Small toolrooms and repair shops mill flats, splines, gears and bolt circles on work that has to be turned through exact angles between cuts. They need a dividing head with a three-jaw chuck for a milling machine table, usable with its spindle level or upright. Common divisions must be quick to repeat without counting. Any other angle must be set in degrees, minutes and seconds. The work must then be held firmly while it is cut. The head lives in coolant and chips, is oiled by hand each shift, and has no power supply.

The maker is a machine-tool accessory works with an iron foundry. Its gear hobber feeds only along the blank's axis, and one fitter assembles each head at a bench.

| Need | Target or limit |
|---|---|
| Yearly volume | 600 |
| Factory cost, with chuck | 1,500 dollars at most |
| Centre height, spindle level | 130 ± 0.05 mm, to match existing tailstocks |
| Chuck to be carried | plain-back 160 mm, DIN 6350: recess 125 mm, three M10 on 140 mm; 96.5 mm high over its jaws |
| Machine table | 16 mm T-slots |
| Bar passed through | 38 mm diameter |
| Work mass | 18 kg level, 35 kg upright |
| Quick divisions | 2, 3, 4, 6, 8 and 12 |
| Other angles | readable to 20 seconds or finer |
| Turning unbalanced work | 35 N m at the spindle, 100 N at most on the hand |
| Holding against the cut | 100 N m, 150 N at most on the hand |
| Upright, table to jaw tips | 225 mm at most |
| Mass, complete | 40 kg at most |

## Design

**Two ways of turning, one way of holding**

The brief asks for three things that pull against each other: quick fixed divisions, any angle to 20 seconds, and a firm hold at 100 N m. I give each its own mechanism, so that none has to do another's work.

For free angles I use a worm and wheel. A 40:1 ratio would turn the spindle 9 degrees per turn, or 540 minutes. On a 75 mm dial, 236 mm round, the minute lines would stand 0.44 mm apart, too close to read. At 90:1 a turn is 4 degrees, or 240 minutes, and the lines are 0.98 mm apart. The price is more cranking: 22.5 turns for a right angle. A fixed vernier beside the dial splits each minute into six, so it reads to 10 seconds. Whole degrees are read from 360 lines round the spindle's flange. This also saves a set of drilled plates and their counting arms, which helps the cost.

For quick divisions, the smallest number that 2, 3, 4, 6, 8 and 12 all divide is 24. So the spindle carries a plate with 24 notches, and a spring plunger drops into them. Six sheet masks cover the notches not wanted, one mask per division. That is cheaper than six hardened plates, and the operator cannot miscount.

**Letting the worm go**

The worm's lead angle is 4 degrees: 3.93 mm of lead on an 18 mm pitch circle. At a friction of 0.1 the wheel cannot drive it back, so it must leave the teeth before the chuck can be turned by hand. A sliding worm box would need fitted ways and a gib. I put the shaft 3.5 mm off centre in a round sleeve that turns 80 degrees, which needs only bored and turned fits. The worm then rises 3.5 × sin 80° = 3.45 mm, to 68.70 mm from the spindle's axis. Its tip radius is 10.25 mm and the wheel's outer radius 58 mm, so 0.45 mm of air is left. An offset of 3 mm would still touch.

A stop pin ends the swing one way. The other way it meets an adjustable screw that sets the mesh, so the worm comes back to the same depth. A lever presses a brass pad on the sleeve to lock it. The sleeve's collar takes the worm's thrust inward, and a flat keeper in a groove takes it outward.

At 35 N m the thrust is 35 / 0.05625 = 620 N. With friction of 0.15 in the thread and at the shoulder, the shaft needs about 2.2 N m, or 45 N on a grip at 48.5 mm radius. Friction in the journals adds to that; I allow up to 95 N.

The wheel is aluminium bronze with throated teeth, which touch the worm along lines. A plain wheel touches at points and would lose its spacing sooner. Our hobber cannot feed radially, so the throated teeth are milled on five axes. That costs many times what hobbing would, and I accept it because the wheel is what divides. The worm shaft is nitrided alloy steel; its flanks are turned and run in, not thread-ground.

**A short spindle with a large hole**

The chuck takes 96.5 mm of the 225 mm height. Two taper roller bearings for a 75 mm shaft are about 25 mm wide each, against plain journals of 14 and 10 mm. They would add some 26 mm. The rear one would also lift the handwheel by 15 mm, so the parallels that the wheel may call for could be 20 mm high instead of 35, but on them the head would still stand 234.5 mm high. Cranked at 120 rpm the spindle turns at only 1.3 rpm, so plain ground journals in the iron body, 120 and 76 mm in diameter with 0.01 mm of play, are enough. With 18 kg at the jaw tips, plus the chuck, the rear journal carries about 950 N on 76 × 8 mm, or 1.6 MPa.

The flange bears on the body's front face. At the rear a nut on M75 × 1.5 and a 2 mm bronze ring set the float. The nut has twelve tapped holes, and three arc slots in the index plate each span one hole pitch, so three screws lock it at any angle.

The spindle bore is 44 mm. Its nose is a 124.98 mm spigot, 3.5 mm high, for the given chuck.

**Holding without pushing sideways**

A screw pressing on the spindle's side would push it across its play and shift the work. Instead the clamp screw's cone draws a hook rearward, and the hook's toe pulls the flange onto the body's face. With friction of 0.15 at the face (mean radius 73 mm) and at the toe (57 mm), 100 N m needs 100 / (0.15 × 0.130) = 5.1 kN. The knob's middle is 78 mm from the screw's axis, so 150 N gives 11.7 N m on an M12 × 1.5 thread. I estimate 117 N m held, still to be tested.

**The plunger**

The 14 mm plunger has a ground wedge, 15 degrees each side, which seats on the notch flanks 2.5 mm clear of the root. A 4.5 mm stroke takes it 1 mm clear of the plate. The spring rate is 19.6 N/mm, giving 98 N seated and 186 N withdrawn. A small crank draws the plunger back and parks 15 degrees past centre. Freeing it takes 186 × 8 × sin 15° / 45 = 8.6 N on the ball, so it does not drop in while the worm is driving.

**One casting, two attitudes**

A tilting head would need a second casting, a trunnion and its clamps. The brief wants only level and upright, so one grey iron body has a foot for the first and a flat rear face with two slotted ears for the second. Slots and key seats are 16 mm wide. Standing, it is held by a bolt in the front of the foot and a strap clamp in a rear pocket.

At 600 a year a sand-casting pattern pays. Casting asks for 1 degree of draft, rounded edges and 2.5 mm of stock on machined faces. Spindle and handwheel are cast too. Masks, disc, keeper and bronze thrust ring are laser-cut; shafts, the other rings and levers are turned from bar. Chuck, knobs, pins, fasteners, oilers and the sleeve's locking lever are bought.

The 120 mm handwheel's rim reaches 13.5 mm past the rear face. A 90 mm wheel would clear the table by only 1.5 mm, too little for a hand, and with the grip as far inside its rim, the hand force would rise by 45%. I keep the larger wheel. When the head lies flat, the wheel hangs over the table's edge or the body sits on parallels. On 15 mm ones the rim would pass 1.5 mm above the table and crush the cranking hand, so they must be 35 mm high, which leaves 25 mm under the grip. That gap must be tried with a hand on the grip before release; if it catches, only the table's edge will do.

**Putting it together**

Oilers, the clamp's stop pin and the nameplate go into the body first. The wheel is screwed and dowelled to the spindle, the hook is laid in its groove, and all slide in from the front. From the rear come thrust ring, nut, index plate, mask and disc. Then come plunger, index shaft, spring and cap, and after them the clamp screw and its lever. The worm is set in its sleeve on the bench and slid in swung out; keeper, mesh screw and lock follow. Rings, handwheel and chuck go on last.

**Check against the brief**

- Cost: not costed. The single casting, bought chuck, sheet masks and run-in worm serve it; the five-axis wheel works against it. All pieces and the fitter's hours must be priced before release, the wheel first.
- Centre height: 130 mm nominal; the tolerance is to be measured.
- Chuck seat and 16 mm slots: met; a 124.98 mm spigot for the 125 mm recess, three M10 on 140 mm, slots and key seats 16 mm wide.
- Bar: met; 42 mm through the chuck, the narrowest place.
- Work mass: to be tested; the bearing pressure is low, 1.6 MPa level with the work's centre at the jaw tips, and about 0.1 MPa on the flange upright.
- Quick divisions: met, and 24 without a mask.
- Reading: met, 10 seconds. That is reading, not accuracy; the wheel's spacing is to be tested.
- Turning 35 N m: hand force to be tested, estimate up to 95 N.
- Holding 100 N m: to be tested, estimate 117 N m.
- Upright height: met, 188.5 mm, with the handwheel over the table's edge; 223.5 mm on parallels, if the hand clears the table there.
- Mass: about 35 kg estimated, to be weighed.
- Oiling by hand: met, with four ball oilers, for the worm, its shaft and the two journals.
- Coolant and chips: open, for want of a seal at the rear disc.

Weak spots I accept: backlash of 0.08 mm at the wheel is about 5 minutes of arc, so angles must be approached from one side. Heavy cuts must be taken clamped. The hook pulls at one side of the flange, not at its centre. Changing a mask means removing three screws and the disc, and an upright head must first come off the table. Each clamp hub is drilled to suit its own body, so it does not interchange. One more I can't accept: the 1 mm gap round the rear disc stops coarse chips, not coolant. The disc needs a seal, which isn't in the model yet, before release.

design.py (build123d, millimetres) builds the pieces and their assembly, and ends with product, the parts list, where each made piece names the folder of its shop programs. Its other words: bodies: what moves as one, the first standing still; joins: how the copies of a body hold; joints: a tree, each at 0 in the pose drawn; stops: copies that meet at the end of a range; couples: gears, screws, belts and cables; followers: pushed along until they touch; springs: their two ends; order: each copy with the way it comes from, and how far; show: about six seconds of the product at work; beside: lies by the product; yearly: how many are made in a year; spec: the ratings, loads, sizes and flows of such a product; turn: leaves its place by turning. Part 1 of 2:

FILE: design.py
"""Horizontal/vertical indexing spacer: 90:1 worm, 24-notch index plate, 160 mm three-jaw chuck."""
from math import asin, atan2, cos, degrees, hypot, pi, radians, sin, sqrt, tan

from build123d import *


# Body. Z runs along the spindle from the rear face, X toward the handwheel, Y up.
HEIGHT = 130  # centre height
BODY_D, BODY_L, BODY_ROUND = 188, 78, 14
DRAFT, STOCK = 1, 2.5  # of the casting
WEB_W, FOOT_W, FOOT_T = 154, 176, 20
COLUMN_W, FOOT_L = 112, 125
TOE_SLOT_Z, TOE_T, TOE_SEAT, TOE_ROUND = 110, 16, 32, 10  # bolt slot in the foot and its washer's seat
EAR_X, EAR_T, EAR_SLOT_X = 125, 12, 110
EAR = (WEB_W / 2, -49), (EAR_X, -27, -8), (EAR_X, 29, -8), (50, 72)
LUG_W, LUG_Y = 62, 103
POCKET_W, POCKET_Y, POCKET_R, POCKET_DEEP = 106, -108, 86, 11  # takes the toe of a strap clamp
SEAT_W, SEAT_DEEP = 16, 4  # key seats and bolt slots, for T-slot 16 (DIN 650)
SEAT_HOLES = [(88, 0), (0, 88), (-88, 0), (0, -117)]
FOOT_HOLES = (25, 65)
KEY_SCREW, KEY_SCREW_DEEP = 5, 9
RECESS_D, RECESS_DEEP = 152, 24
NUT_ROOM_D, WALL_FROM, WALL_TO = 104, 31, 41.5
REAR_D, FRONT_D, FRONT_FROM = 76, 120, 58  # the two journals
PLAY, FIT, PRESS = 0.04, 0.01, 0.03  # running fits; journals and plunger, ground to suit their bores; what a pressed pin is over its hole
MARK_FROM, MARK_TO, MARK_DEEP = 82.5, 88, 0.3  # zero line for the degree scale
PLATE_AT, PLATE_Z, PLATE_L, PLATE_W, PLATE_T, RIVET_SPAN = 124, 46.5, 64, 20, 0.5, 58
RIVET_D, RIVET_HOLE, RIVET_DEEP = 2, 2.5, 7
OILER_X, OILER_Y, OILER_Z, OILER_D, OILER_SEAT, OILER_DEEP = 33, 91.5, 46, 6, 18, 15  # for the worm
SHAFT_OILER_X, SHAFT_OILER_Z, OILER_SPOT, OILER_IN = 80, 76.5, 10, 8  # for the worm shaft
OIL_AT, OIL_WAY, OIL_HOLE, OIL_GROOVE_W, OIL_GROOVE_DEEP = 180, 5, 3, 2, 1
FRONT_OIL_Z, FRONT_OIL_R, REAR_OIL_Z, REAR_OIL_R = 71, 89, 36, 92  # an oiler for each journal
FACE_D, FACE_GROOVE_W = 194, 11  # the thrust face, and its oil groove under the chuck's bolt holes

# Worm gear
MODULE, TEETH, WORM_PD, PRESSURE, BACKLASH = 1.25, 90, 18, 20, 0.08
LEAD = pi * MODULE
CENTRES = (MODULE * TEETH + WORM_PD) / 2
WHEEL_D, WHEEL_BORE, WHEEL_Z, WHEEL_W, WHEEL_PCD = 116, 78, 42, 12, 93
THROAT_R, ROOT_R = WORM_PD / 2 - MODULE, WORM_PD / 2 + 1.4 * MODULE  # the wheel's tips and roots, round the worm's axis
WORM_D, WORM_ROOT, WORM_L, WORM_RELIEF = WORM_PD + 2 * MODULE, WORM_PD - 2.5 * MODULE, 30, 5
WORM_GAP = LEAD / 2 + BACKLASH - 2.5 * MODULE * tan(radians(PRESSURE))  # width at the root

# Spindle
BORE = 44
TAIL_D, TAIL_Z, TAIL_PCD = 72, 16.5, 58
NUT_M, NUT_PITCH, NUT_Z, NUT_T, NUT_D, NUT_PCD, NUT_HOLES = 75, 1.5, 22, 7, 100, 88, 12
NUT_SCREWS, NUT_SCREW_L = (0, 120, 240), 10  # lock the nut at any angle, through arc slots in the index plate
THRUST_T = WALL_FROM - NUT_Z - NUT_T
NECK_D, FLANGE_D, FLANGE_T = 104, 164, 14
SPIGOT_D, SPIGOT_H, CHUCK_PCD, CHUCK_M = 125, 3.5, 140, 10  # back plate for a plain chuck 160, DIN 6350
NOSE_Z = BODY_L + FLANGE_T
CLAMP_GROOVE_D, CLAMP_GROOVE_Z = 109, 72  # takes the clamp's hook and spreads the oil
SCREW_M, SCREW_L, TAIL_SCREW_L, SCREW_SUNK, SCREW_DEEP, DOWEL_D, DOWEL_L, DOWEL_IN = 5, 16, 12, 5.3, 12, 5, 16, 9  # wheel and index plate
WHEEL_SCREWS, WHEEL_DOWEL, TAIL_SCREWS, TAIL_DOWEL = range(0, 360, 90), 45, range(30, 360, 60), 0
TICK_W, TICK_DEEP = 0.3, 0.2
DEGREE_TICKS = [(a, 8 if a % 10 == 0 else 6 if a % 5 == 0 else 4) for a in range(360)]

# Rear disc, mask and index plate
DISC_D, DISC_BORE, DISC_Z, DISC_T, DISC_PCD, DISC_SCREWS = 150, 48, 0.5, 8, 60, (60, 180, 300)
DISC_M, DISC_HEAD, DISC_SUNK = 4, 7.5, 4.2
MASK_Z, MASK_T, MASK_GAPS, MASK_GAP_W, FINGER_D, FINGER_PCD = DISC_Z + DISC_T, 3, 12, 11, 18, 104
SPARE_MASKS, SPARES_AT = (2, 3, 4, 6, 8), (-30, 205)  # divisions of the rest of the set, which lies beside; without a mask there are 24
INDEX_D, INDEX_BORE, INDEX_HUB, INDEX_L, NOTCHES, NOTCH_R, NOTCH_ROUND = 144, 45, 76, 13, 24, 66, 2.5
PIN_D, PIN_L, PIN_PCD, PIN_AT = 3, 10, 114, 60  # keys the mask

# Plunger; U is measured from the spindle's axis along it
PLUNGER_AT, PLUNGER_BOSS_U, PLUNGER_BOSS_V, PLUNGER_WEB = -45, 135, 20, ((100, -68, -15), (88, -15))
PLUNGER_BOSS_H, PLUNGER_Z, PLUNGER_D, PLUNGER_L = 38, 16, 14, 47.5
TIP_U, TIP_W, TIP_L, TIP_ANGLE, STROKE = 68.5, 6.4, 8, 15, 4.5
FLAT_X, FLAT_FROM, CRANK_L, CRANK_IN, SPRING_PEG = 5, 21, 10, 3, (7.5, 3)
PIVOT_U, PIVOT_V, PIVOT_D, PIVOT_L, PIVOT_PLAY = 108, 2.5, 24, 37, 0.08
PIVOT_Z = PLUNGER_Z + FLAT_X + 0.2
PIVOT_FLOOR = PIVOT_Z - CRANK_IN - 0.5
THROW, PAST_CENTRE, LEVER_AT, LEVER_Z = 8, 15, 100, 29
CRANK_U = PIVOT_U + THROW * cos(radians(PAST_CENTRE))
LOST_MOTION = 5.5  # the crank pin stands back so far, and the spring seats the plunger without turning the shaft
SLOT_X, SLOT_TO, SLOT_W = FLAT_X - CRANK_IN - 0.5, CRANK_U + DOWEL_D / 2 - TIP_U - STROKE, DOWEL_D + LOST_MOTION
DOG_M, DOG_L, DOG_D, DOG_TIP, DOG_SLOT = 6, 16, 4, 3, 4.15  # ISO 4028
DOG_Z, DOG_R, DOG_SWING = 32, 9.5, 43  # the dog stops the index shaft so far each way
DOG_FLOOR = DOG_R * cos(radians(DOG_SWING)) - DOG_D / 2 * sin(radians(DOG_SWING))
CAP_U, CAP_M, CAP_PITCH, CAP_L, CAP_AF, CAP_H, CAP_SEAT, CAP_BORE, CAP_FLOOR = 133, 16, 1.5, 9, 19, 8.5, 23, 11.4, 7
SPRING_D, SPRING_WIRE, SPRING_COILS, SPRING_FREE = 11, 1.8, 7, 29
SPRING_U = TIP_U + STROKE + PLUNGER_L
SPRING_L = CAP_U + CAP_FLOOR - SPRING_U
LEVER_D, LEVER_SEAT, LEVER_IN, LEVER_L, BALL_M, BALL_DEEP = 12, 10, 16, 37, 6, 9  # the seat is knurled

# Spindle clamp: the screw's cone draws a hook back, and the hook draws the flange onto the body. R is measured from the spindle's axis
CLAMP_AT, CLAMP_Z, CLAMP_ROLL = 8, 66, 47
HOOK_R, HOOK_D, HOOK_L, HOOK_HEAD, HOOK_T, HOOK_OFFSET = 70.5, 16, 37, 24, 5.5, 3.5
CLAMP_M, CLAMP_PITCH, CONE_ANGLE, CONE_TIP, CONE_SEAT, CONE_LEAD, CONE_PILOT = 12, 1.5, 30, 4.5, 10, 0.5, 4  # the cone's seat lies CONE_LEAD ahead of the screw
CONE_SLOPE = tan(radians(CONE_ANGLE))
CONE_DEEP = CONE_SEAT / 2 / CONE_SLOPE
CLAMP_R = HOOK_R + HOOK_D / 2 - CONE_DEEP + CONE_LEAD / CONE_SLOPE  # the apex of the screw's cone
CLAMP_NECK, CLAMP_NECK_FROM, CROSS_D, CROSS_L, CROSS_Z, CROSS_OUT = 20, 25.5, 4, 20, 29, 17
CLAMP_OPEN, CLAMP_STOP_R, CLAMP_STOP_IN = 45, 14, 8.5  # opened so far, the cross pin meets a pin in the body
CROSS_AT = 180 - degrees(asin((CROSS_D + DOWEL_D) / 2 / CLAMP_STOP_R)) - CLAMP_OPEN - CLAMP_ROLL
HUB_FROM, HUB_CONE, HUB_TO, HUB_D, HUB_TOP = 32, 42, 60, 36, 14
ROD_Z, ROD_RISE, ROD_D, ROD_IN, ROD_L, KNOB_M, ROD_SCREW = 42, 38, 12, 5, 78, 10, 8  # the hub is marked while tight in its own body, then drilled for rod and cross pin
ROD_SCREW_TIP = ROD_Z + ROD_D / 2 / cos(radians(ROD_RISE)) + (ROD_SCREW / 2 - 0.6) * tan(radians(ROD_RISE))

# Worm drive; stations are measured from the middle of the worm toward the handwheel
BOSS_D, BOSS_Z, BOSS_END = 55, 50, 116
SLEEVE_D, OFFSET, SWING = 38, 3.5, 80
THROAT_Z = BOSS_Z - OFFSET - WHEEL_Z
NOSE_D, NOSE_AT, NOSE_L, WORM_ROOM_D, WORM_ROOM_END = 26, 26, 13, 30, -20
COLLAR_T, STEM_D, STEM_END, STEM_FLAT = 7, 30, 146, 14
PAD_FROM, PAD_Y, PAD_Z = 90, (43, 74), 84
LOCK_AT, LOCK_M, LOCK_DEEP, LOCK_PAD = 110, 6, 12, (4.9, 5)
KEEPER_AT, KEEPER_T, KEEPER_PLAY, GROOVE_D, GROOVE_W = 94, 7.8, 0.02, 32, 8.5  # the keeper's flat face takes the worm's outward thrust
KEEPER_BLADE, KEEPER_ARM, KEEPER_H, KEEPER_SCREW_Y, KEEPER_M, KEEPER_ROUND = (-9, 3), (-21.5, 7), 4, -17.5, 4, 3  # from the sleeve's axis
KEEPER_SLOT_DEEP = 20
OIL_ROOM, UNDERCUT_W, UNDERCUT_DEEP = (56, 116), 2, 0.5  # the shaft is relieved between its journals; shoulders that locate are undercut
STOP_AT, STOP_R, STOP_ANGLE, STOP_L, STOP_M, STOP_SLOT, STOP_DEEP = 111, 21.75, 225, 16, 5, 6, 10
STOP_ARC = (STOP_ANGLE - 10, STOP_ANGLE + SWING - degrees((STOP_SLOT - DOWEL_D) / 2 / STOP_R))
STOP_Y, STOP_TIP = CENTRES + STOP_R * sin(radians(STOP_ANGLE)), BOSS_Z - STOP_R * cos(radians(STOP_ANGLE)) + DOWEL_D / 2
SHAFT_D, WASHER_D, WASHER_T, SHAFT_M, SHAFT_PITCH = 16, 26, 2, 15, 1
SEAT_D, SEAT_AT, HUB_SHIM, END_M, SHAFT_END = 12, 158, 1, 10, 212
HUB_AT = SEAT_AT + HUB_SHIM
KEY_W, KEY_L, KEY_AT, KEY_IN, KEY_OUT = 4, 20, 178, 2.5, 1.8  # DIN 6885
RING_AT = BOSS_END + COLLAR_T
RING_NECK, RING_D, RING_FROM, RING_GROOVE, RING_LINE, RING_TO = 44, 74, 7, 13, (0.7, 0.6), 22  # knurled beyond the groove
RING_HUB, RING_PLAY, RING_L, RING_SCREW_Z, RING_M = 60, 0.06, 35, 17, 6
VERNIER_AT = RING_AT + RING_TO
VERNIER_D, VERNIER_L, VERNIER_CONE, VERNIER_M, VERNIER_SCREWS, VERNIER_SCREW_Z = 80, 18, (9, 14), 5, (32, -58), 5.5
VERNIER_ZERO = 120
VERNIER_TICKS = [(VERNIER_ZERO + 2.75 * k, 3.5 if k % 3 == 0 else 2.5) for k in range(-6, 7)]  # 10 seconds each
DIAL_AT, DIAL_D, DIAL_L, DIAL_LINE, DIAL_KNURL, LINE_W, LINE_DEEP = VERNIER_AT + VERNIER_L + 0.5, 75, 24.2, 10, 17, 0.5, 0.25  # knurled beyond DIAL_KNURL
DIAL_TICKS = [(1.5 * k, 6 if k % 10 == 0 else 4.5 if k % 5 == 0 else 3) for k in range(240)]  # one minute each
HAND_D, HAND_AT, HAND_T, HAND_RECESS, HAND_SUNK = 120, 188, 17, 86, 2.5  # the rim passes the rear face: laid flat, it overhangs the table's edge
HAND_HUB, HAND_SEAT, DISH_D, DISH_AT, WAVE_D, WAVE_H = 25, 42, 60, 197, 36.5, 1.2
WAVE_AT = HAND_AT - WAVE_H
CLIP_GROOVE, CLIP_SLOT, CLIP_T = 23.9, 1.3, 1.2  # DIN 471
GRIP_R, GRIP_AT, PEG_AT, GRIP_M = 48.5, 75, -15, 8
GRIP_D, GRIP_L, AXLE_D, AXLE_HEAD, AXLE_L, AXLE_IN, AXLE_SLOT = 16, 24, 10, (13, 4), 20, 15.5, (1.5, 2)
PEG_D, PEG_L, PEG_END, PEG_IN = 18, 25, 7, 12

# Chuck
CHUCK_D, CHUCK_L, CHUCK_BORE, CHUCK_AT, CHUCK_SUNK, PINION_Z = 160, 64.5, 42, 120, 11, 33  # the jaws stand square to the base when indexed
JAW_W, JAW_H, JAW_L, JAW_DEEP, JAW_OPEN, JAWS = 20, 32, 70, 19, 6, (0, 120, 240)
CHUCK_BOLTS = [CHUCK_AT + 30 + a for a in JAWS]

PITCH = {4: 0.7, 5: 0.8, 6: 1, 8: 1.25, 10: 1.5}  # ISO 261
CLEAR = {4: 4.5, 5: 5.5, 10: 11}  # ISO 273
UP, DOWN = (Align.CENTER, Align.CENTER, Align.MIN), (Align.CENTER, Align.CENTER, Align.MAX)
FLIP = Rot(180, 0, 0)


def polar(r, angle):
    return r * cos(radians(angle)), r * sin(radians(angle))


def up(z):
    return Pos(0, 0, z)


def around(d, angles, z=0):
    return [Pos(*polar(d / 2, a), z) for a in angles]


def radial(angle, z, r=0):
    """A place at radius r whose Z points away from the axis, and whose X runs along it."""
    return Location(Plane((*polar(r, angle), z), x_dir=(0, 0, 1), z_dir=(*polar(1, angle), 0)))


SLEEVE = Location(Plane((0, CENTRES, BOSS_Z), x_dir=(0, 0, -1), z_dir=(1, 0, 0)))
PIVOT = Rot(0, 0, PLUNGER_AT) * Pos(PIVOT_U, PIVOT_V, PIVOT_Z)
DOG = Rot(0, 0, PLUNGER_AT) * Pos(PIVOT_U, PIVOT_V) * radial(0, DOG_Z)
PLATE_R = BODY_D / 2 - (PLATE_Z + STOCK) * tan(radians(DRAFT)) + 0.03
PLATE = radial(PLATE_AT, PLATE_Z, PLATE_R) * Rot(0, DRAFT, 0)
RIVETS = [Pos(0, 0, -PLATE_R) * Rot(side * degrees(RIVET_SPAN / 2 / PLATE_R), 0, 0) * Pos(0, 0, PLATE_R + PLATE_T) for side in (-1, 1)]
OILER = Pos(OILER_X, OILER_Y, OILER_Z) * Rot(-90, 0, 0)
SHAFT_OILER, FRONT_OILER, REAR_OILER = Pos(SHAFT_OILER_X, CENTRES, SHAFT_OILER_Z), radial(OIL_AT, FRONT_OIL_Z, FRONT_OIL_R), radial(OIL_AT, REAR_OIL_Z, REAR_OIL_R)
OILERS = OILER, SHAFT_OILER, FRONT_OILER, REAR_OILER
OIL_WAYS = (SHAFT_OILER, SHAFT_OILER_Z - BOSS_Z - SLEEVE_D / 2 + 1), (FRONT_OILER, FRONT_OIL_R - FRONT_D / 2 + 1), (REAR_OILER, REAR_OIL_R - REAR_D / 2 + 1)
KEEPER = Location(Plane((KEEPER_AT, CENTRES, PAD_Z), x_dir=(0, 1, 0), z_dir=(1, 0, 0)))
KEEPER_SCREW = Pos(KEEPER_AT + KEEPER_T / 2, CENTRES + KEEPER_SCREW_Y, PAD_Z)
HOOK = Rot(0, 0, CLAMP_AT) * Pos(HOOK_R, 0, CLAMP_GROOVE_Z)
HOOK_SEAT = radial(0, CLAMP_Z + CONE_LEAD - CLAMP_GROOVE_Z, HOOK_D / 2)
CLAMP_STOP = radial(CLAMP_AT, CLAMP_Z - CLAMP_STOP_R, BODY_D / 2)
ROD = Pos(0, 0, ROD_Z) * Rot(0, 90 - ROD_RISE, 0)


def outline(*corners):
    """A polygon; a third number at a corner is a chamfer, or, if negative, a radius."""
    with BuildSketch() as shape:
        Polygon(*[c[:2] for c in corners], align=None)
        for x, y, size in [c for c in corners if len(c) == 3]:
            corner = shape.vertices().sort_by_distance((x, y, 0))[0]
            chamfer(corner, size) if size > 0 else fillet(corner, -size)
    return shape.face()


def section(*corners):
    """The half section of a turned piece, from corners (diameter, z)."""
    return outline(*[(d / 2, *rest) for d, *rest in corners]).rotate(Axis.X, 90)


def ring(outer, inner, length, edge=0.5):
    return section((inner, 0, edge), (outer, 0, edge), (outer, length, edge), (inner, length, edge))


def drilled(d, depth):
    Cylinder(d / 2, depth, align=DOWN, mode=Mode.SUBTRACT)


def tapped(m, depth, pitch=None):
    pitch = pitch or PITCH[m]
    drilled(m, depth)
    drilled(m - pitch, depth + 2 * pitch)


def reamed(d, depth):
    drilled(d, depth)
    drilled(round(d) - 0.2, depth + 1)


def groove(d, z, width):
    revolve(section((d, z), (d + 20, z), (d + 20, z + width), (d, z + width)), Axis.Z, mode=Mode.SUBTRACT)


def relief(m, pitch):
    """Diameter and width of the groove in which a thread runs out."""
    return m - 1.6 * pitch, 2 * pitch


def tick(d, angle):
    """The V of an engraved line on diameter d."""
    return [Vector(d / 2 + out * TICK_DEEP, side * TICK_W).rotate(Axis.Z, angle) for out, side in ((-1, 0), (1, -1), (1, 1))]


def engrave(d, ticks, z, way):
    lines = [Solid.extrude(Face(Wire.make_polygon(tick(d, a))), (0, 0, way * length)) for a, length in ticks]
    add([Pos(0, 0, z) * line for line in lines], mode=Mode.SUBTRACT)


def drafted(shape, top, edge, base=-STOCK):
    """A lump of the casting: drawn up from the parting, its top edge rounded."""
    with BuildPart() as lump:
        extrude(Pos(0, 0, base) * shape, top - base, dir=(0, 0, 1))
        draft(lump.faces().sort_by(Axis.Z)[1:-1], Plane.XY.offset(base), DRAFT)
        fillet(lump.edges().group_by(Axis.Z)[-1], edge)
    return lump.part


def make_casting():
    """The body as it leaves the sand, without its cored bore."""
    far = HEIGHT + 30
    with BuildSketch() as barrel:
        Circle(BODY_D / 2)
        Rectangle(COLUMN_W, far, align=(Align.CENTER, Align.MAX))
        fillet(barrel.vertices().group_by(Axis.Y)[1], 10)
    with BuildSketch() as pocket:
        with Locations((0, POCKET_Y)):
            Rectangle(POCKET_W, -POCKET_Y, align=(Align.CENTER, Align.MIN))
        Circle(POCKET_R, mode=Mode.SUBTRACT)
        fillet(pocket.vertices(), 7)
    ear = [(WEB_W / 2, 10 - far), *EAR]
    ears = outline(*ear, *[(-x, *rest) for x, *rest in ear[::-1]])
    lug = outline((-LUG_W / 2, 0), (LUG_W / 2, 0), (LUG_W / 2, LUG_Y, -5), (-LUG_W / 2, LUG_Y, -5))
    foot = outline((-FOOT_W / 2, -far), (FOOT_W / 2, -far), (FOOT_W / 2, FOOT_T - HEIGHT, -4), (-FOOT_W / 2, FOOT_T - HEIGHT, -4))
    tip = Vector(PLUNGER_BOSS_U, PLUNGER_BOSS_V).rotate(Axis.Z, PLUNGER_AT)
    housing = outline((0, -far), (FOOT_W / 2, -far), (FOOT_W / 2, FOOT_W / 2 - PLUNGER_BOSS_U * sqrt(2), -4), (tip.X, tip.Y, -4), *PLUNGER_WEB, (0, 0))
    boss = SLEEVE * Solid.make_cylinder(BOSS_D / 2, far).rotate(Axis.Z, -90)
    pad = outline((PAD_FROM, PAD_Y[0], -5), (far, PAD_Y[0]), (far, PAD_Y[1]), (PAD_FROM, PAD_Y[1], -5))
    lean = tan(radians(DRAFT))
    with BuildPart() as arm:
        add(boss)
        add(drafted(pad, PAD_Z + STOCK, 2, BOSS_Z))
        fillet(arm.edges(Select.NEW).filter_by_position(Axis.X, 0, far - 1), 3)
        split(bisect_by=Plane((BOSS_END + STOCK, 0, PAD_Z), z_dir=(-1, 0, -lean)))
    with BuildPart() as casting:
        add(drafted(barrel.face(), BODY_L + STOCK, BODY_ROUND))
        for lump, radius in ((drafted(ears, EAR_T, 3), 4), (drafted(lug, EAR_T, 2), 5), (arm.part, 6),
                             (drafted(housing, PLUNGER_BOSS_H, 3), 3), (drafted(foot, FOOT_L, 3), 4)):
            add(lump)
            fillet([e for e in casting.edges(Select.NEW) if e.center().Z > 0.1 - STOCK and e.center().Y > 1 - far], radius)
        split(bisect_by=Plane((0, -HEIGHT - STOCK, FOOT_L), z_dir=(0, 1, -lean)))
        add(drafted(pocket.face(), POCKET_DEEP, 3), mode=Mode.SUBTRACT)
    return casting.part


BODY_BORE = [(RECESS_D + 1, 0), (RECESS_D, 0.5), (RECESS_D, RECESS_DEEP), (NUT_ROOM_D, RECESS_DEEP), (NUT_ROOM_D, WALL_FROM),
             (REAR_D, WALL_FROM), (REAR_D, WALL_TO), (FRONT_D, WALL_TO), (FRONT_D, BODY_L - 1), (FRONT_D + 2, BODY_L)]
FACE_GROOVE = [(CHUCK_PCD + side * FACE_GROOVE_W, BODY_L + rise * OIL_GROOVE_DEEP) for side, rise in ((-1, 1), (-1, -1), (1, -1), (1, 1))]


def keeper_slot(cutter=0):
    """The slot in the pad, or the path in it of a cutter of that diameter."""
    width, length = KEEPER_T + KEEPER_PLAY, KEEPER_BLADE[1] - KEEPER_BLADE[0] + 2 * KEEPER_ROUND
    shape = Rectangle(width - cutter, length - cutter) if cutter else RectangleRounded(width, length, KEEPER_ROUND)
    return Pos(KEEPER_AT + KEEPER_T - width / 2, CENTRES + sum(KEEPER_BLADE) / 2, PAD_Z) * shape


def make_body():
    wide, slot = 4 * HEIGHT, keeper_slot()
    with BuildPart() as body:
        add(make_casting())
        with Locations((0, -HEIGHT, 0)):  # rear face and foot
            Box(wide, wide, wide, align=(Align.CENTER, Align.MIN, Align.MIN), mode=Mode.INTERSECT)
        with Locations((0, 0, BODY_L)):  # thrust face
            Cylinder(FACE_D / 2, 2 * STOCK, align=UP, mode=Mode.SUBTRACT)
        revolve(section((0, 0), *BODY_BORE, (0, BODY_L)), Axis.Z, mode=Mode.SUBTRACT)
        revolve(section(*FACE_GROOVE), Axis.Z, mode=Mode.SUBTRACT)
        with PolarLocations(0, 2, angular_range=180):  # key seats
            Box(wide, SEAT_W, 2 * SEAT_DEEP, mode=Mode.SUBTRACT)
        with Locations((0, -HEIGHT, 0)):
            Box(SEAT_W, 2 * SEAT_DEEP, wide, mode=Mode.SUBTRACT)
        with Locations(*[Pos(x, y, SEAT_DEEP) * FLIP for x, y in SEAT_HOLES], *[Pos(0, SEAT_DEEP - HEIGHT, z) * Rot(90, 0, 0) for z in FOOT_HOLES]):
            tapped(KEY_SCREW, KEY_SCREW_DEEP)
        with BuildSketch():  # bolt slots
            with PolarLocations(EAR_SLOT_X + 20, 2):
                SlotCenterToCenter(40, SEAT_W)
        extrude(amount=EAR_T + 1, mode=Mode.SUBTRACT)
        with BuildSketch(Plane.XZ.offset(HEIGHT)):
            with Locations((0, TOE_SLOT_Z + 20)):
                SlotCenterToCenter(40, SEAT_W, rotation=90)
        extrude(amount=-FOOT_T, mode=Mode.SUBTRACT)
        with BuildSketch(Plane.XY.offset(TOE_SLOT_Z - TOE_SEAT / 2)):
            with Locations((0, TOE_T + TOE_ROUND - HEIGHT)):
                SlotCenterToCenter(TOE_SEAT, 2 * TOE_ROUND)
        extrude(amount=2 * TOE_SEAT, mode=Mode.SUBTRACT)
        with Locations(SLEEVE * Pos(0, 0, BOSS_END)):  # worm boss
            Box(80, BOSS_D + 4, 2 * STOCK, align=UP, mode=Mode.SUBTRACT)
            drilled(SLEEVE_D, BOSS_END - NOSE_AT + 2)
            drilled(WORM_ROOM_D, BOSS_END - WORM_ROOM_END)
        with BuildSketch(Plane(SLEEVE).offset(BOSS_END)):
            SlotArc(Edge.make_circle(STOP_R, Plane.XY, *STOP_ARC), STOP_SLOT)
        extrude(amount=-STOP_DEEP, mode=Mode.SUBTRACT)
        with Locations((BOSS_END, sum(PAD_Y) / 2, PAD_Z)):
            Box(2 * (BOSS_END - PAD_FROM), 50, 2 * STOCK, align=UP, mode=Mode.SUBTRACT)
        extrude(slot, -KEEPER_SLOT_DEEP, mode=Mode.SUBTRACT)
        with Locations(KEEPER_SCREW):
            tapped(KEEPER_M, 2 * KEEPER_M)
        with Locations((LOCK_AT, CENTRES, PAD_Z)):
            drilled(LOCK_M, LOCK_DEEP)
            drilled(LOCK_M - PITCH[LOCK_M], PAD_Z - BOSS_Z)
        with Locations((STOP_AT, STOP_Y, PAD_Z)):
            tapped(STOP_M, PAD_Z - STOP_TIP + 1.5)
        with Locations(radial(PLUNGER_AT, PLUNGER_Z, CAP_U)):  # plunger
            Cylinder(CAP_SEAT / 2, 5, align=UP, mode=Mode.SUBTRACT)
            drilled(PLUNGER_D, CAP_U - TIP_U)
            tapped(CAP_M, CAP_L + 1, CAP_PITCH)
        with Locations(PIVOT * Pos(0, 0, PIVOT_FLOOR - PIVOT_Z)):
            Cylinder(PIVOT_D / 2, PIVOT_L, align=UP, mode=Mode.SUBTRACT)
        with Locations(DOG):
            Cylinder(DOG_M / 2, 30, align=UP, mode=Mode.SUBTRACT)
        with Locations(HOOK):  # clamp
            reamed(HOOK_D, HOOK_L + 2)
        with Locations(HOOK * Pos(-HOOK_OFFSET, 0, -1)):
            Cylinder((HOOK_HEAD + 1) / 2, 2 * HOOK_T, align=UP, mode=Mode.SUBTRACT)
        with Locations(radial(CLAMP_AT, CLAMP_Z, BODY_D / 2)):
            drilled(CLAMP_M, BODY_D / 2 - HOOK_R)
        with Locations(CLAMP_STOP):
            drilled(DOWEL_D, CLAMP_STOP_IN + 1)
        with Locations(OILER):  # oil ways
            Cylinder(OILER_SEAT / 2, 5, align=UP, mode=Mode.SUBTRACT)
            drilled(OILER_D, OILER_DEEP)
        for place, depth in OIL_WAYS:
            with Locations(place):
                Cylinder(OILER_SPOT / 2, 6, align=UP, mode=Mode.SUBTRACT)
                reamed(OILER_D, OILER_IN)
                drilled(OIL_WAY, depth)
        with Locations(*around(CHUCK_PCD, [OIL_AT], BODY_L)):
            drilled(OIL_HOLE, BODY_L - FRONT_OIL_Z)
        with Locations(*[PLATE * place for place in RIVETS]):
            drilled(RIVET_D, RIVET_DEEP)
        with Locations(Pos(0, (MARK_FROM + MARK_TO) / 2, BODY_L) * Rot(0, 45, 0)):
            Box(MARK_DEEP * sqrt(2), MARK_TO - MARK_FROM, MARK_DEEP * sqrt(2), mode=Mode.SUBTRACT)
    return body.part


def spindle_section(grind=0):
    tail, rear, front, seat, spigot = [d + 2 * grind for d in (TAIL_D - FIT, REAR_D - FIT, FRONT_D - FIT, WHEEL_BORE - FIT, SPIGOT_D - 0.02)]
    back, nose = BODY_L - grind, NOSE_Z + grind
    return section((BORE, TAIL_Z, 0.5), (tail, TAIL_Z, 0.5), (tail, NUT_Z), (NUT_M, NUT_Z, 1), (NUT_M, WALL_FROM + 0.5), (rear, WALL_FROM + 0.5),
                   (rear, WHEEL_Z), (seat, WHEEL_Z, 0.5), (seat, WHEEL_Z + WHEEL_W), (NECK_D, WHEEL_Z + WHEEL_W, 0.5),
                   (NECK_D, FRONT_FROM), (front, FRONT_FROM, 1), (front, back), (FLANGE_D, back, 0.5), (FLANGE_D, nose, 0.5),
                   (spigot, nose), (spigot, NOSE_Z + SPIGOT_H, 0.5), (BORE, NOSE_Z + SPIGOT_H, 1))


def make_spindle():
    with BuildPart() as spindle:
        revolve(spindle_section(), Axis.Z)
        d, width = relief(NUT_M, NUT_PITCH)
        groove(d, WALL_FROM + 0.5 - width, width)
        groove(REAR_D - 2 * OIL_GROOVE_DEEP, REAR_OIL_Z - OIL_GROOVE_W / 2, OIL_GROOVE_W)
        groove(CLAMP_GROOVE_D, CLAMP_GROOVE_Z, BODY_L - CLAMP_GROOVE_Z)
        for d, screws, dowel, z in ((WHEEL_PCD, WHEEL_SCREWS, WHEEL_DOWEL, WHEEL_Z + WHEEL_W), (TAIL_PCD, TAIL_SCREWS, TAIL_DOWEL, TAIL_Z)):
            with Locations(*[place * FLIP for place in around(d, screws, z)]):
                tapped(SCREW_M, SCREW_DEEP)
            with Locations(around(d, [dowel], z)[0] * FLIP):
                reamed(DOWEL_D, DOWEL_IN + 1)
        with Locations(*around(CHUCK_PCD, CHUCK_BOLTS, NOSE_Z)):
            drilled(CHUCK_M, FLANGE_T)
        engrave(FLANGE_D, DEGREE_TICKS, BODY_L, 1)
    return spindle.part


def wheel_section():
    return section((WHEEL_BORE, 0), (WHEEL_D, 0), (WHEEL_D, 2 * THROAT_Z), (NECK_D, 2 * THROAT_Z), (NECK_D, WHEEL_W), (WHEEL_BORE, WHEEL_W, 1))


def wheel_flank(y, h, side):
    """Where the worm's flank, y below its axis and h to one side, touches the wheel as the two roll together."""
    r, lead, slope, pitch = hypot(y, h), LEAD / 2 / pi, tan(radians(PRESSURE)), MODULE * TEETH / 2
    flank = side * (LEAD / 4 - (r - WORM_PD / 2) * slope) - lead * atan2(h, y)
    x = (WORM_PD / 2 - y) / (lead * h / r ** 2 - side * slope * y / r)
    return Vector(x, CENTRES - y, THROAT_Z + h).rotate(Axis.Z, degrees((x - flank) / pitch))


def wheel_gap(h):
    root, tip = sqrt(ROOT_R ** 2 - h ** 2), CENTRES - WHEEL_D / 2 - 0.25
    left, right = [[wheel_flank(y, h, side) for y in (root, (root + tip) / 2, tip)] for side in (-1, 1)]
    return Face(Wire([Edge.make_three_point_arc(*left), Edge.make_line(left[2], right[2]), Edge.make_three_point_arc(*right[::-1]), Edge.make_line(right[0], left[0])]))


def make_worm_wheel():
    gap = loft([wheel_gap((THROAT_Z + 0.5) * k / 2) for k in range(-2, 3)])
    with BuildPart() as wheel:
        revolve(wheel_section(), Axis.Z)
        with Locations((0, 0, THROAT_Z)):  # the throat, which wraps the teeth round the worm
            Torus(CENTRES, THROAT_R, mode=Mode.SUBTRACT)
        with PolarLocations(0, TEETH):
            add(gap, mode=Mode.SUBTRACT)
        with Locations(*[place * FLIP for place in around(WHEEL_PCD, WHEEL_SCREWS)]):
            CounterBoreHole(CLEAR[SCREW_M] / 2, SCREW_M, SCREW_SUNK)
        with Locations(*around(WHEEL_PCD, [WHEEL_DOWEL])):
            Hole((DOWEL_D - PRESS) / 2)
    return wheel.part


def index_plate_section(grind=0):
    seat, register = TAIL_Z - MASK_Z, TAIL_D - 2 * grind
    return section((INDEX_BORE, 0, 0.5), (INDEX_HUB, 0, 0.5), (INDEX_HUB, MASK_T), (INDEX_D, MASK_T), (INDEX_D, INDEX_L),
                   (register, INDEX_L, 0.5), (register, seat), (INDEX_BORE, seat))


def notch():
    flank = lambda u, side: (u, side * wedge(u - TIP_U))
    return outline((*flank(NOTCH_R, -1), -NOTCH_ROUND), flank(INDEX_D / 2 + 4, -1), flank(INDEX_D / 2 + 4, 1), (*flank(NOTCH_R, 1), -NOTCH_ROUND))


def nut_slot(angle, d=NUT_PCD):
    return Edge.make_circle(d / 2, Plane.XY, angle - 180 / NUT_HOLES, angle + 180 / NUT_HOLES)


def make_index_plate():
    with BuildPart() as plate:
        revolve(index_plate_section(), Axis.Z)
        with BuildSketch():
            with PolarLocations(0, NOTCHES):
                add(notch())
        extrude(amount=INDEX_L, mode=Mode.SUBTRACT)
        with Locations(*[place * FLIP for place in around(TAIL_PCD, TAIL_SCREWS)]):
            CounterBoreHole(CLEAR[SCREW_M] / 2, SCREW_M, SCREW_SUNK)
        for width, depth in ((CLEAR[SCREW_M], INDEX_L), (2 * SCREW_M, MASK_T + SCREW_SUNK)):
            with BuildSketch():
                for angle in NUT_SCREWS:
                    SlotArc(nut_slot(angle), width)
            extrude(amount=depth, mode=Mode.SUBTRACT)
        for d, angles, hole in ((DISC_PCD, DISC_SCREWS, DISC_M), (TAIL_PCD, [TAIL_DOWEL], DOWEL_D + 0.02), (PIN_PCD, [PIN_AT], PIN_D)):
            with Locations(*around(d, angles)):
                Hole(hole / 2)
    return plate.part


def make_mask_plate(gaps=MASK_GAPS):
    with BuildPart() as mask:
        with BuildSketch():
            Circle(INDEX_D / 2)
            Circle(INDEX_HUB / 2 + 0.15, mode=Mode.SUBTRACT)
            with PolarLocations(NOTCH_R, gaps, PLUNGER_AT):
                Rectangle(10, MASK_GAP_W, align=(Align.MIN, Align.CENTER), mode=Mode.SUBTRACT)
            with Locations(polar(PIN_PCD / 2, PIN_AT)):
                Circle(PIN_D / 2 + 0.2, mode=Mode.SUBTRACT)
            with PolarLocations(FINGER_PCD / 2, 2, PIN_AT + 90):
                Circle(FINGER_D / 2, mode=Mode.SUBTRACT)
        extrude(amount=MASK_T)
    return mask.part


def make_rear_disc():
    with BuildPart() as disc:
        revolve(ring(DISC_D, DISC_BORE, DISC_T), Axis.Z)
        with Locations(*[place * FLIP for place in around(DISC_PCD, DISC_SCREWS)]):
            CounterBoreHole(CLEAR[DISC_M] / 2, DISC_HEAD / 2, DISC_SUNK)
    return disc.part


def make_spindle_nut():
    with BuildPart() as nut:
        revolve(ring(NUT_D, NUT_M, NUT_T), Axis.Z)
        with Locations((0, 0, NUT_T)):
            with PolarLocations(NUT_PCD / 2, NUT_HOLES):  # tapped; countersunk toward the thrust ring
                CounterSinkHole(SCREW_M / 2, SCREW_M / 2 + 0.5, counter_sink_angle=90)
    return nut.part


def make_thrust_ring():
    with BuildPart() as washer:
        Cylinder(NUT_ROOM_D / 2 - 0.5, THRUST_T, align=UP)
        Hole(REAR_D / 2 + 0.5)
    return washer.part


def worm_section(grind=0):
    journal, seat, end = SHAFT_D - PLAY + 2 * grind, SEAT_D - 0.02 + 2 * grind, DISH_AT - 1
    return section((0, -WORM_L / 2), (WORM_D, -WORM_L / 2, 1), (WORM_D, NOSE_AT), (journal, NOSE_AT), (journal, STEM_END + 1), (SHAFT_M, STEM_END + 1),
                   (SHAFT_M, SEAT_AT, 0.5), (seat, SEAT_AT), (seat, end, 0.5), (END_M, end), (END_M, SHAFT_END, 1), (0, SHAFT_END))


def make_worm_shaft():
    depth = (WORM_D - WORM_ROOT) / 2 + 0.1
    wide = WORM_GAP / 2 + depth * tan(radians(PRESSURE))
    gap = section((WORM_ROOT, -WORM_GAP / 2), (WORM_ROOT + 2 * depth, -wide), (WORM_ROOT + 2 * depth, wide), (WORM_ROOT, WORM_GAP / 2))
    turn = Rot(0, 0, 90) * Solid.sweep(gap, Wire([Edge.make_helix(LEAD, LEAD, WORM_PD / 2)]), is_frenet=True)
    with BuildPart() as shaft:
        revolve(worm_section(), Axis.Z)
        groove(WORM_ROOT - 0.4, WORM_L / 2, WORM_RELIEF)
        for z, width in ((NOSE_AT, UNDERCUT_W), (OIL_ROOM[0], OIL_ROOM[1] - OIL_ROOM[0])):
            groove(SHAFT_D - 2 * UNDERCUT_DEEP, z, width)
        for k in range(-5, 4):
            add(Pos(0, 0, k * LEAD) * turn, mode=Mode.SUBTRACT)
        add(Pos(0, 0, 4 * LEAD) * Rot(0, 0, 90) * Solid.sweep(gap, Wire([Edge.make_helix(LEAD, LEAD / 2, WORM_PD / 2)]), is_frenet=True), mode=Mode.SUBTRACT)
        for m, pitch, z in ((SHAFT_M, SHAFT_PITCH, STEM_END + 1), (END_M, PITCH[END_M], DISH_AT - 1)):
            groove(relief(m, pitch)[0], z, relief(m, pitch)[1])
        with BuildSketch(Plane(radial(0, KEY_AT, SEAT_D / 2 - KEY_IN))):
            SlotOverall(KEY_L, KEY_W)
        extrude(amount=KEY_W, mode=Mode.SUBTRACT)
    return shaft.part


def sleeve_section():
    d = SLEEVE_D - PLAY
    return section((0, NOSE_AT), (NOSE_D, NOSE_AT), (d, NOSE_AT + NOSE_L), (d, BOSS_END), (BOSS_D, BOSS_END), (BOSS_D, RING_AT, 0.5), (0, RING_AT))


def stem_section():
    return section((0, RING_AT), (STEM_D - PLAY, RING_AT), (STEM_D - PLAY, STEM_END, 0.5), (0, STEM_END))


SLEEVE_GROOVES = {"groove for the keeper": (GROOVE_D, KEEPER_AT, GROOVE_W), "oil groove": (SLEEVE_D - 2 * OIL_GROOVE_DEEP, SHAFT_OILER_X - OIL_WAY / 2, OIL_WAY),
                  "undercut": (SLEEVE_D - 2 * UNDERCUT_DEEP, BOSS_END - UNDERCUT_W, UNDERCUT_W)}


def make_eccentric_sleeve():
    with BuildPart() as sleeve:
        revolve(sleeve_section(), Axis.Z)
        for size in SLEEVE_GROOVES.values():
            groove(*size)
        with Locations(radial(180, SHAFT_OILER_X, SLEEVE_D / 2)):  # leads the oil to the shaft
            drilled(OIL_HOLE, SLEEVE_D / 2)
        revolve(Pos(OFFSET, 0) * stem_section(), Axis((OFFSET, 0, 0), (0, 0, 1)))
        with Locations((OFFSET, 0, STEM_END)):
            drilled(SHAFT_D, STEM_END)
        with Locations((*polar(STOP_R, STOP_ANGLE), RING_AT)):
            drilled(DOWEL_D - PRESS, COLLAR_T)
        with Locations((OFFSET - STEM_FLAT, 0, RING_AT + RING_SCREW_Z)):  # flat for the set screw
            Box(5, STEM_D, RING_M + 2, align=(Align.MAX, Align.CENTER, Align.CENTER), mode=Mode.SUBTRACT)
    return sleeve.part


def keeper_outline():
    (a, b), (c, d), end = KEEPER_BLADE, KEEPER_ARM, BOSS_Z + GROOVE_D / 2 + 0.4 - PAD_Z
    return outline((a, end), (b, end), (b, 0), (d, 0), (d, KEEPER_H, -1), (c, KEEPER_H, -1), (c, 0), (a, 0))


def make_keeper():
    blank = keeper_outline()
    with BuildPart() as keeper:
        extrude(blank, KEEPER_T, dir=(0, 0, 1))
        with Locations(Pos(KEEPER_SCREW_Y, KEEPER_H, KEEPER_T / 2) * Rot(-90, 0, 0)):
            drilled(CLEAR[KEEPER_M], KEEPER_H)
    return keeper.part


def make_thrust_washer():
    with BuildPart() as washer:
        Cylinder(WASHER_D / 2, WASHER_T, align=UP)
        Hole(SHAFT_D / 2 + 0.15)
    return washer.part


def knurled_ring_section():
    return section((STEM_D, 0, 0.5), (RING_NECK, 0), (RING_NECK, RING_FROM), (RING_D, RING_FROM, 0.8), (RING_D, RING_TO, 0.8),
                   (RING_HUB - RING_PLAY, RING_TO), (RING_HUB - RING_PLAY, RING_L, 0.5), (STEM_D, RING_L, 0.5))


def make_knurled_ring():
    with BuildPart() as collar:
        revolve(knurled_ring_section(), Axis.Z)
        groove(RING_D - 2 * RING_LINE[1], RING_GROOVE - RING_LINE[0] / 2, RING_LINE[0])
        with Locations(radial(180, RING_SCREW_Z, RING_D / 2)):
            drilled(RING_M, RING_D / 2)
    return collar.part


def vernier_section():
    return section((RING_HUB, 0, 0.5), (VERNIER_D, 0, 0.5), (VERNIER_D, VERNIER_CONE[0]), (DIAL_D, VERNIER_CONE[1]), (DIAL_D, VERNIER_L), (RING_HUB, VERNIER_L, 0.5))


def make_vernier_ring():
    with BuildPart() as vernier:
        revolve(vernier_section(), Axis.Z)
        with Locations(*[radial(a, VERNIER_SCREW_Z, VERNIER_D / 2) for a in VERNIER_SCREWS]):
            drilled(VERNIER_M, VERNIER_D / 4)
        engrave(DIAL_D, VERNIER_TICKS, VERNIER_L, -1)
    return vernier.part


def dial_section():
    return section((HAND_HUB, 0, 0.2), (DIAL_D, 0), (DIAL_D, DIAL_L, 0.5), (WAVE_D, DIAL_L), (WAVE_D, WAVE_AT - DIAL_AT), (HAND_HUB, WAVE_AT - DIAL_AT))


def make_dial():
    with BuildPart() as dial:
        revolve(dial_section(), Axis.Z)
        for z in (DIAL_LINE, DIAL_KNURL - LINE_W):
            groove(DIAL_D - 2 * LINE_DEEP, z, LINE_W)
        engrave(DIAL_D, DIAL_TICKS, 0, 1)
    return dial.part


def handwheel_section():
    outer = HAND_AT + HAND_T
    return section((SEAT_D, HUB_AT, 0.5), (HAND_HUB - PLAY, HUB_AT, 0.5), (HAND_HUB - PLAY, HAND_AT), (HAND_D, HAND_AT, -1.5), (HAND_D, outer, -1.5),
                   (DISH_D + 8, outer), (DISH_D, DISH_AT), (SEAT_D, DISH_AT, 0.5))


def handwheel_recess():
    top, floor = HAND_AT - STOCK, HAND_AT + HAND_SUNK
    return section((HAND_SEAT, top), (HAND_RECESS + 2, top), (HAND_RECESS - 2, floor, -3), (HAND_SEAT + 4, floor, -3))


def make_handwheel():
    with BuildPart() as wheel:
        revolve(handwheel_section(), Axis.Z)
        revolve(handwheel_recess(), Axis.Z, mode=Mode.SUBTRACT)
        groove(CLIP_GROOVE, DIAL_AT - CLIP_T, CLIP_SLOT)
        with Locations((0, 0, HUB_AT)):
            Box(SEAT_D / 2 + KEY_OUT, KEY_W, DISH_AT - HUB_AT, align=(Align.MIN, Align.CENTER, Align.MIN), mode=Mode.SUBTRACT)
        with Locations((*polar(GRIP_R, GRIP_AT), HAND_AT + HAND_T)):
            drilled(GRIP_M, HAND_T)
        with Locations((*polar(GRIP_R, PEG_AT), HAND_AT + HAND_T)):
            tapped(GRIP_M, PEG_IN + 1)
    return wheel.part


def grip_section():
    return section((AXLE_D + 0.1, 0, 0.3), (GRIP_D, 0, 0.5), (GRIP_D, GRIP_L, -1), (AXLE_HEAD[0] + 0.4, GRIP_L), (AXLE_HEAD[0] + 0.4, AXLE_L - 0.6), (AXLE_D + 0.1, AXLE_L - 0.6))


def make_grip():
    with BuildPart() as grip:
        revolve(grip_section(), Axis.Z)
    return grip.part


def axle_section():
    d, height = AXLE_HEAD
    return section((0, -AXLE_IN), (GRIP_M, -AXLE_IN, 0.8), (GRIP_M, 0), (AXLE_D, 0), (AXLE_D, AXLE_L), (d, AXLE_L), (d, AXLE_L + height, 0.5), (0, AXLE_L + height))


def thread_relief(m, z, way, pitch=None):
    """The run-out groove at a shoulder z, for a thread that lies that way from it."""
    d, width = relief(m, pitch or PITCH[m])
    groove(d, min(z, z + way * width), width)


def make_grip_axle():
    with BuildPart() as axle:
        revolve(axle_section(), Axis.Z)
        thread_relief(GRIP_M, 0, -1)
        with Locations((0, 0, AXLE_L + AXLE_HEAD[1])):
            Box(2 * AXLE_D, *AXLE_SLOT, align=DOWN, mode=Mode.SUBTRACT)
    return axle.part


def peg_section():
    return section((0, -PEG_IN), (GRIP_M, -PEG_IN, 0.8), (GRIP_M, 0), (PEG_D, 0, 0.5), (PEG_D, PEG_L * 0.6, -25), (PEG_END, PEG_L, -3), (0, PEG_L))


def make_finger_peg():
    with BuildPart() as peg:
        revolve(peg_section(), Axis.Z)
        thread_relief(GRIP_M, 0, -1)
    return peg.part


def plunger_section(grind=0):
    d, (peg, height) = PLUNGER_D - FIT + 2 * grind, SPRING_PEG
    return section((0, 0), (d, 0, 0.3), (d, PLUNGER_L, 0.5), (peg, PLUNGER_L), (peg, PLUNGER_L + height, 0.5), (0, PLUNGER_L + height))


def wedge(z):
    """Half the width of the plunger's tip, z behind its end."""
    return TIP_W / 2 + z * tan(radians(TIP_ANGLE))


def make_plunger():
    with BuildPart() as plunger:
        revolve(plunger_section(), Axis.Z)
        with BuildSketch(Plane.YZ):  # the wedge that enters a notch
            for side in (-1, 1):
                Polygon((side * TIP_W / 2, 0), (side * wedge(TIP_L), TIP_L), (side * PLUNGER_D, TIP_L), (side * PLUNGER_D, 0), align=None)
        extrude(amount=PLUNGER_D, both=True, mode=Mode.SUBTRACT)
        for x, z, length in ((FLAT_X, FLAT_FROM, PLUNGER_L), (SLOT_X, SLOT_TO - SLOT_W, SLOT_W)):
            with Locations((x, 0, z)):  # the flat under the index shaft, and the slot for its crank pin
                Box(PLUNGER_D, PLUNGER_D, length, align=(Align.MIN, Align.CENTER, Align.MIN), mode=Mode.SUBTRACT)
    return plunger.part


def make_plunger_spring():
    with BuildPart() as spring:
        Cylinder(SPRING_D / 2, SPRING_L, align=UP)
        Hole(SPRING_D / 2 - SPRING_WIRE)
    return spring.part


def cap_section():
    corners = CAP_AF / cos(pi / 6) + 0.1
    return section((CAP_BORE, -CAP_L), (CAP_M, -CAP_L, 1), (CAP_M, 0), (corners, 0), (corners, CAP_H, 1.5), (0, CAP_H), (0, CAP_FLOOR), (CAP_BORE, CAP_FLOOR))


def make_spring_cap():
    with BuildPart() as cap:
        revolve(cap_section(), Axis.Z)
        thread_relief(CAP_M, 0, -1, CAP_PITCH)
        with BuildSketch():
            RegularPolygon(CAP_AF / 2, 6, major_radius=False)
        extrude(amount=CAP_L, both=True, mode=Mode.INTERSECT)
    return cap.part


def index_shaft_section():
    return section((0, 0), (PIVOT_D - PIVOT_PLAY, 0, 0.5), (PIVOT_D - PIVOT_PLAY, PIVOT_L, 1.5), (0, PIVOT_L))


def make_index_shaft():
    """X points at the floor of the dog's slot."""
    with BuildPart() as shaft:
        revolve(index_shaft_section(), Axis.Z)
        with Locations((DOG_FLOOR, 0, DOG_Z - PIVOT_Z)):
            Box(PIVOT_D, PIVOT_D, DOG_SLOT, align=(Align.MIN, Align.CENTER, Align.CENTER), mode=Mode.SUBTRACT)
        with Locations(Pos(*polar(THROW, PAST_CENTRE - DOG_SWING)) * FLIP):
            reamed(DOWEL_D - PRESS, CRANK_L - CRANK_IN)
        with Locations(radial(LEVER_AT - DOG_SWING, LEVER_Z, PIVOT_D / 2)):
            reamed(LEVER_SEAT, LEVER_IN + 1)
    return shaft.part


def index_lever_section():
    start = PIVOT_D / 2 - LEVER_IN
    return section((0, start), (LEVER_SEAT + PRESS, start, 0.5), (LEVER_SEAT + PRESS, PIVOT_D / 2), (LEVER_D, PIVOT_D / 2),
                   (LEVER_D, LEVER_L), (BALL_M, LEVER_L), (BALL_M, LEVER_L + BALL_DEEP - 1, 0.8), (0, LEVER_L + BALL_DEEP - 1))


def make_index_lever():
    with BuildPart() as lever:
        revolve(index_lever_section(), Axis.Z)
        thread_relief(BALL_M, LEVER_L, 1)
    return lever.part


def clamp_screw_section():
    tip, full = CONE_TIP / 2 / CONE_SLOPE, CLAMP_M / 2 / CONE_SLOPE
    return section((0, tip), (CONE_TIP, tip), (CLAMP_M, full), (CLAMP_M, CLAMP_NECK_FROM), (CLAMP_NECK, CLAMP_NECK_FROM, 0.5), (CLAMP_NECK, HUB_FROM),
                   (HUB_D, HUB_FROM, -2), (HUB_D, HUB_CONE, -4), (HUB_TOP, HUB_TO), (0, HUB_TO))


def make_clamp_screw():
    with BuildPart() as screw:
        revolve(clamp_screw_section(), Axis.Z)
        thread_relief(CLAMP_M, CLAMP_NECK_FROM, -1, CLAMP_PITCH)
        with Locations(radial(CROSS_AT, CROSS_Z)):
            Hole((CROSS_D - PRESS) / 2, CLAMP_NECK / 2)
        with Locations(ROD * Pos(0, 0, -ROD_IN - 1)):
            Cylinder(ROD_D / 2, HUB_D, align=UP, mode=Mode.SUBTRACT)
        with Locations((0, 0, HUB_TO)):
            drilled(ROD_SCREW, HUB_TO - ROD_Z)
    return screw.part


def clamp_lever_section():
    return section((0, -ROD_IN), (ROD_D - 0.04, -ROD_IN, 0.5), (ROD_D - 0.04, ROD_L), (KNOB_M, ROD_L), (KNOB_M, ROD_L + 16, 1), (0, ROD_L + 16))

def make_clamp_lever():
    with BuildPart() as lever:
        revolve(clamp_lever_section(), Axis.Z)
        thread_relief(KNOB_M, ROD_L, 1)
    return lever.part


def slug(d, length):
    return section((0, 0), (d, 0, 0.3), (d, length, 0.3), (0, length))


def make_clamp_hook():
    """X points away from the spindle; the toe bears at z = 0."""
    with BuildPart() as hook:
        revolve(section((0, -HOOK_L), (HOOK_D - PLAY, -HOOK_L, 0.5), (HOOK_D - PLAY, 0), (0, 0)), Axis.Z)
        with Locations((-HOOK_OFFSET, 0)):
            Cylinder(HOOK_HEAD / 2, HOOK_T, align=UP)
        with Locations(HOOK_SEAT):
            Cone(0, CONE_SEAT / 2, CONE_DEEP, align=DOWN, mode=Mode.SUBTRACT)
            drilled(CONE_PILOT, CONE_DEEP)
    return hook.part


def make_lock_pad():
    with BuildPart() as pad:
        revolve(slug(*LOCK_PAD), Axis.Z)
    return pad.part


def make_nameplate():
    with BuildPart() as plate:
        with Locations(Pos(0, 0, -PLATE_R) * Rot(0, -90, 0) * Rot(0, 0, -degrees(PLATE_L / 2 / PLATE_R))):
            add(Solid.revolve(section((2 * PLATE_R, -PLATE_W / 2), (2 * (PLATE_R + PLATE_T), -PLATE_W / 2), (2 * (PLATE_R + PLATE_T), PLATE_W / 2), (2 * PLATE_R, PLATE_W / 2)),
                              degrees(PLATE_L / PLATE_R), Axis.Z))
        with Locations(*RIVETS):
            Hole(RIVET_HOLE / 2, 2)
    return plate.part


# Bought parts


def socket(af, z, depth):
    extrude(Pos(0, 0, z) * Face(Wire.make_polygon([polar(af / sqrt(3), a) for a in range(0, 360, 60)])), -depth, mode=Mode.SUBTRACT)


def make_cap_screw(m, length):
    head, key = {4: (7, 3), 5: (8.5, 4), 8: (13, 6), 10: (16, 8)}[m]
    with BuildPart() as screw:
        revolve(section((0, -length), (m, -length, min(0.6, 0.12 * m)), (m, 0), (head, 0), (head, m, 0.1 * m), (0, m)), Axis.Z)
        socket(key, m, 0.55 * m)
    return screw.part


def make_set_screw(m, length, point="flat"):
    tip = {"flat": [(m, -length, 0.6)], "dog": [(DOG_D, -length), (DOG_D, DOG_TIP - length), (m, DOG_TIP - length, 0.6)]}[point]
    with BuildPart() as screw:
        revolve(section((0, -length), *tip, (m, 0), (0, 0)), Axis.Z)
        socket(m / 2, 0, m / 2)
    return screw.part


def make_nut(m, af, height, collar=0):
    with BuildPart() as nut:
        with BuildSketch():
            RegularPolygon(af / 2, 6, major_radius=False)
        extrude(amount=height)
        Cylinder(af / 2 - 0.5, height + collar, align=UP)
        Hole(m / 2)
    return nut.part


def make_washer(inner, outer, thickness):
    with BuildPart() as washer:
        Cylinder(outer / 2, thickness, align=UP)
        Hole(inner / 2)
    return washer.part


def make_dowel(d, length):
    with BuildPart() as pin:
        revolve(slug(d, length), Axis.Z)
    return pin.part


def make_spring_pin(d, length):
    with BuildPart() as pin:
        revolve(section((0.6 * d, 0), (d, 0, 0.3), (d, length, 0.3), (0.6 * d, length)), Axis.Z)
        Box(d, 0.4, length, align=(Align.MIN, Align.CENTER, Align.MIN), mode=Mode.SUBTRACT)
    return pin.part


def make_rivet():
    with BuildPart() as rivet:
        revolve(section((0, -5), (RIVET_D, -5, 0.3), (RIVET_D, 0), (3.5, 0), (3.5, 1.2, -1.1), (0, 1.2)), Axis.Z)
    return rivet.part


def make_oiler():
    with BuildPart() as oiler:
        revolve(section((3, -6), (OILER_D, -6, 0.4), (OILER_D, 0), (7.5, 0), (7.5, 0.8, 0.3), (3, 0.8)), Axis.Z)
        with Locations((0, 0, -0.9)):
            Sphere(1.7)
    return oiler.part


def make_key():
    with BuildPart() as key:
        with BuildSketch():
            SlotOverall(KEY_L, KEY_W)
        extrude(amount=KEY_W)
    return key.part


def make_lock_nut():
    with BuildPart() as nut:
        revolve(section((SHAFT_M, 0), (25, 0, 2), (25, 8), (SHAFT_M, 8)), Axis.Z)
        with PolarLocations(12.5, 3):
            Box(4, 3, 16, mode=Mode.SUBTRACT)
    return nut.part
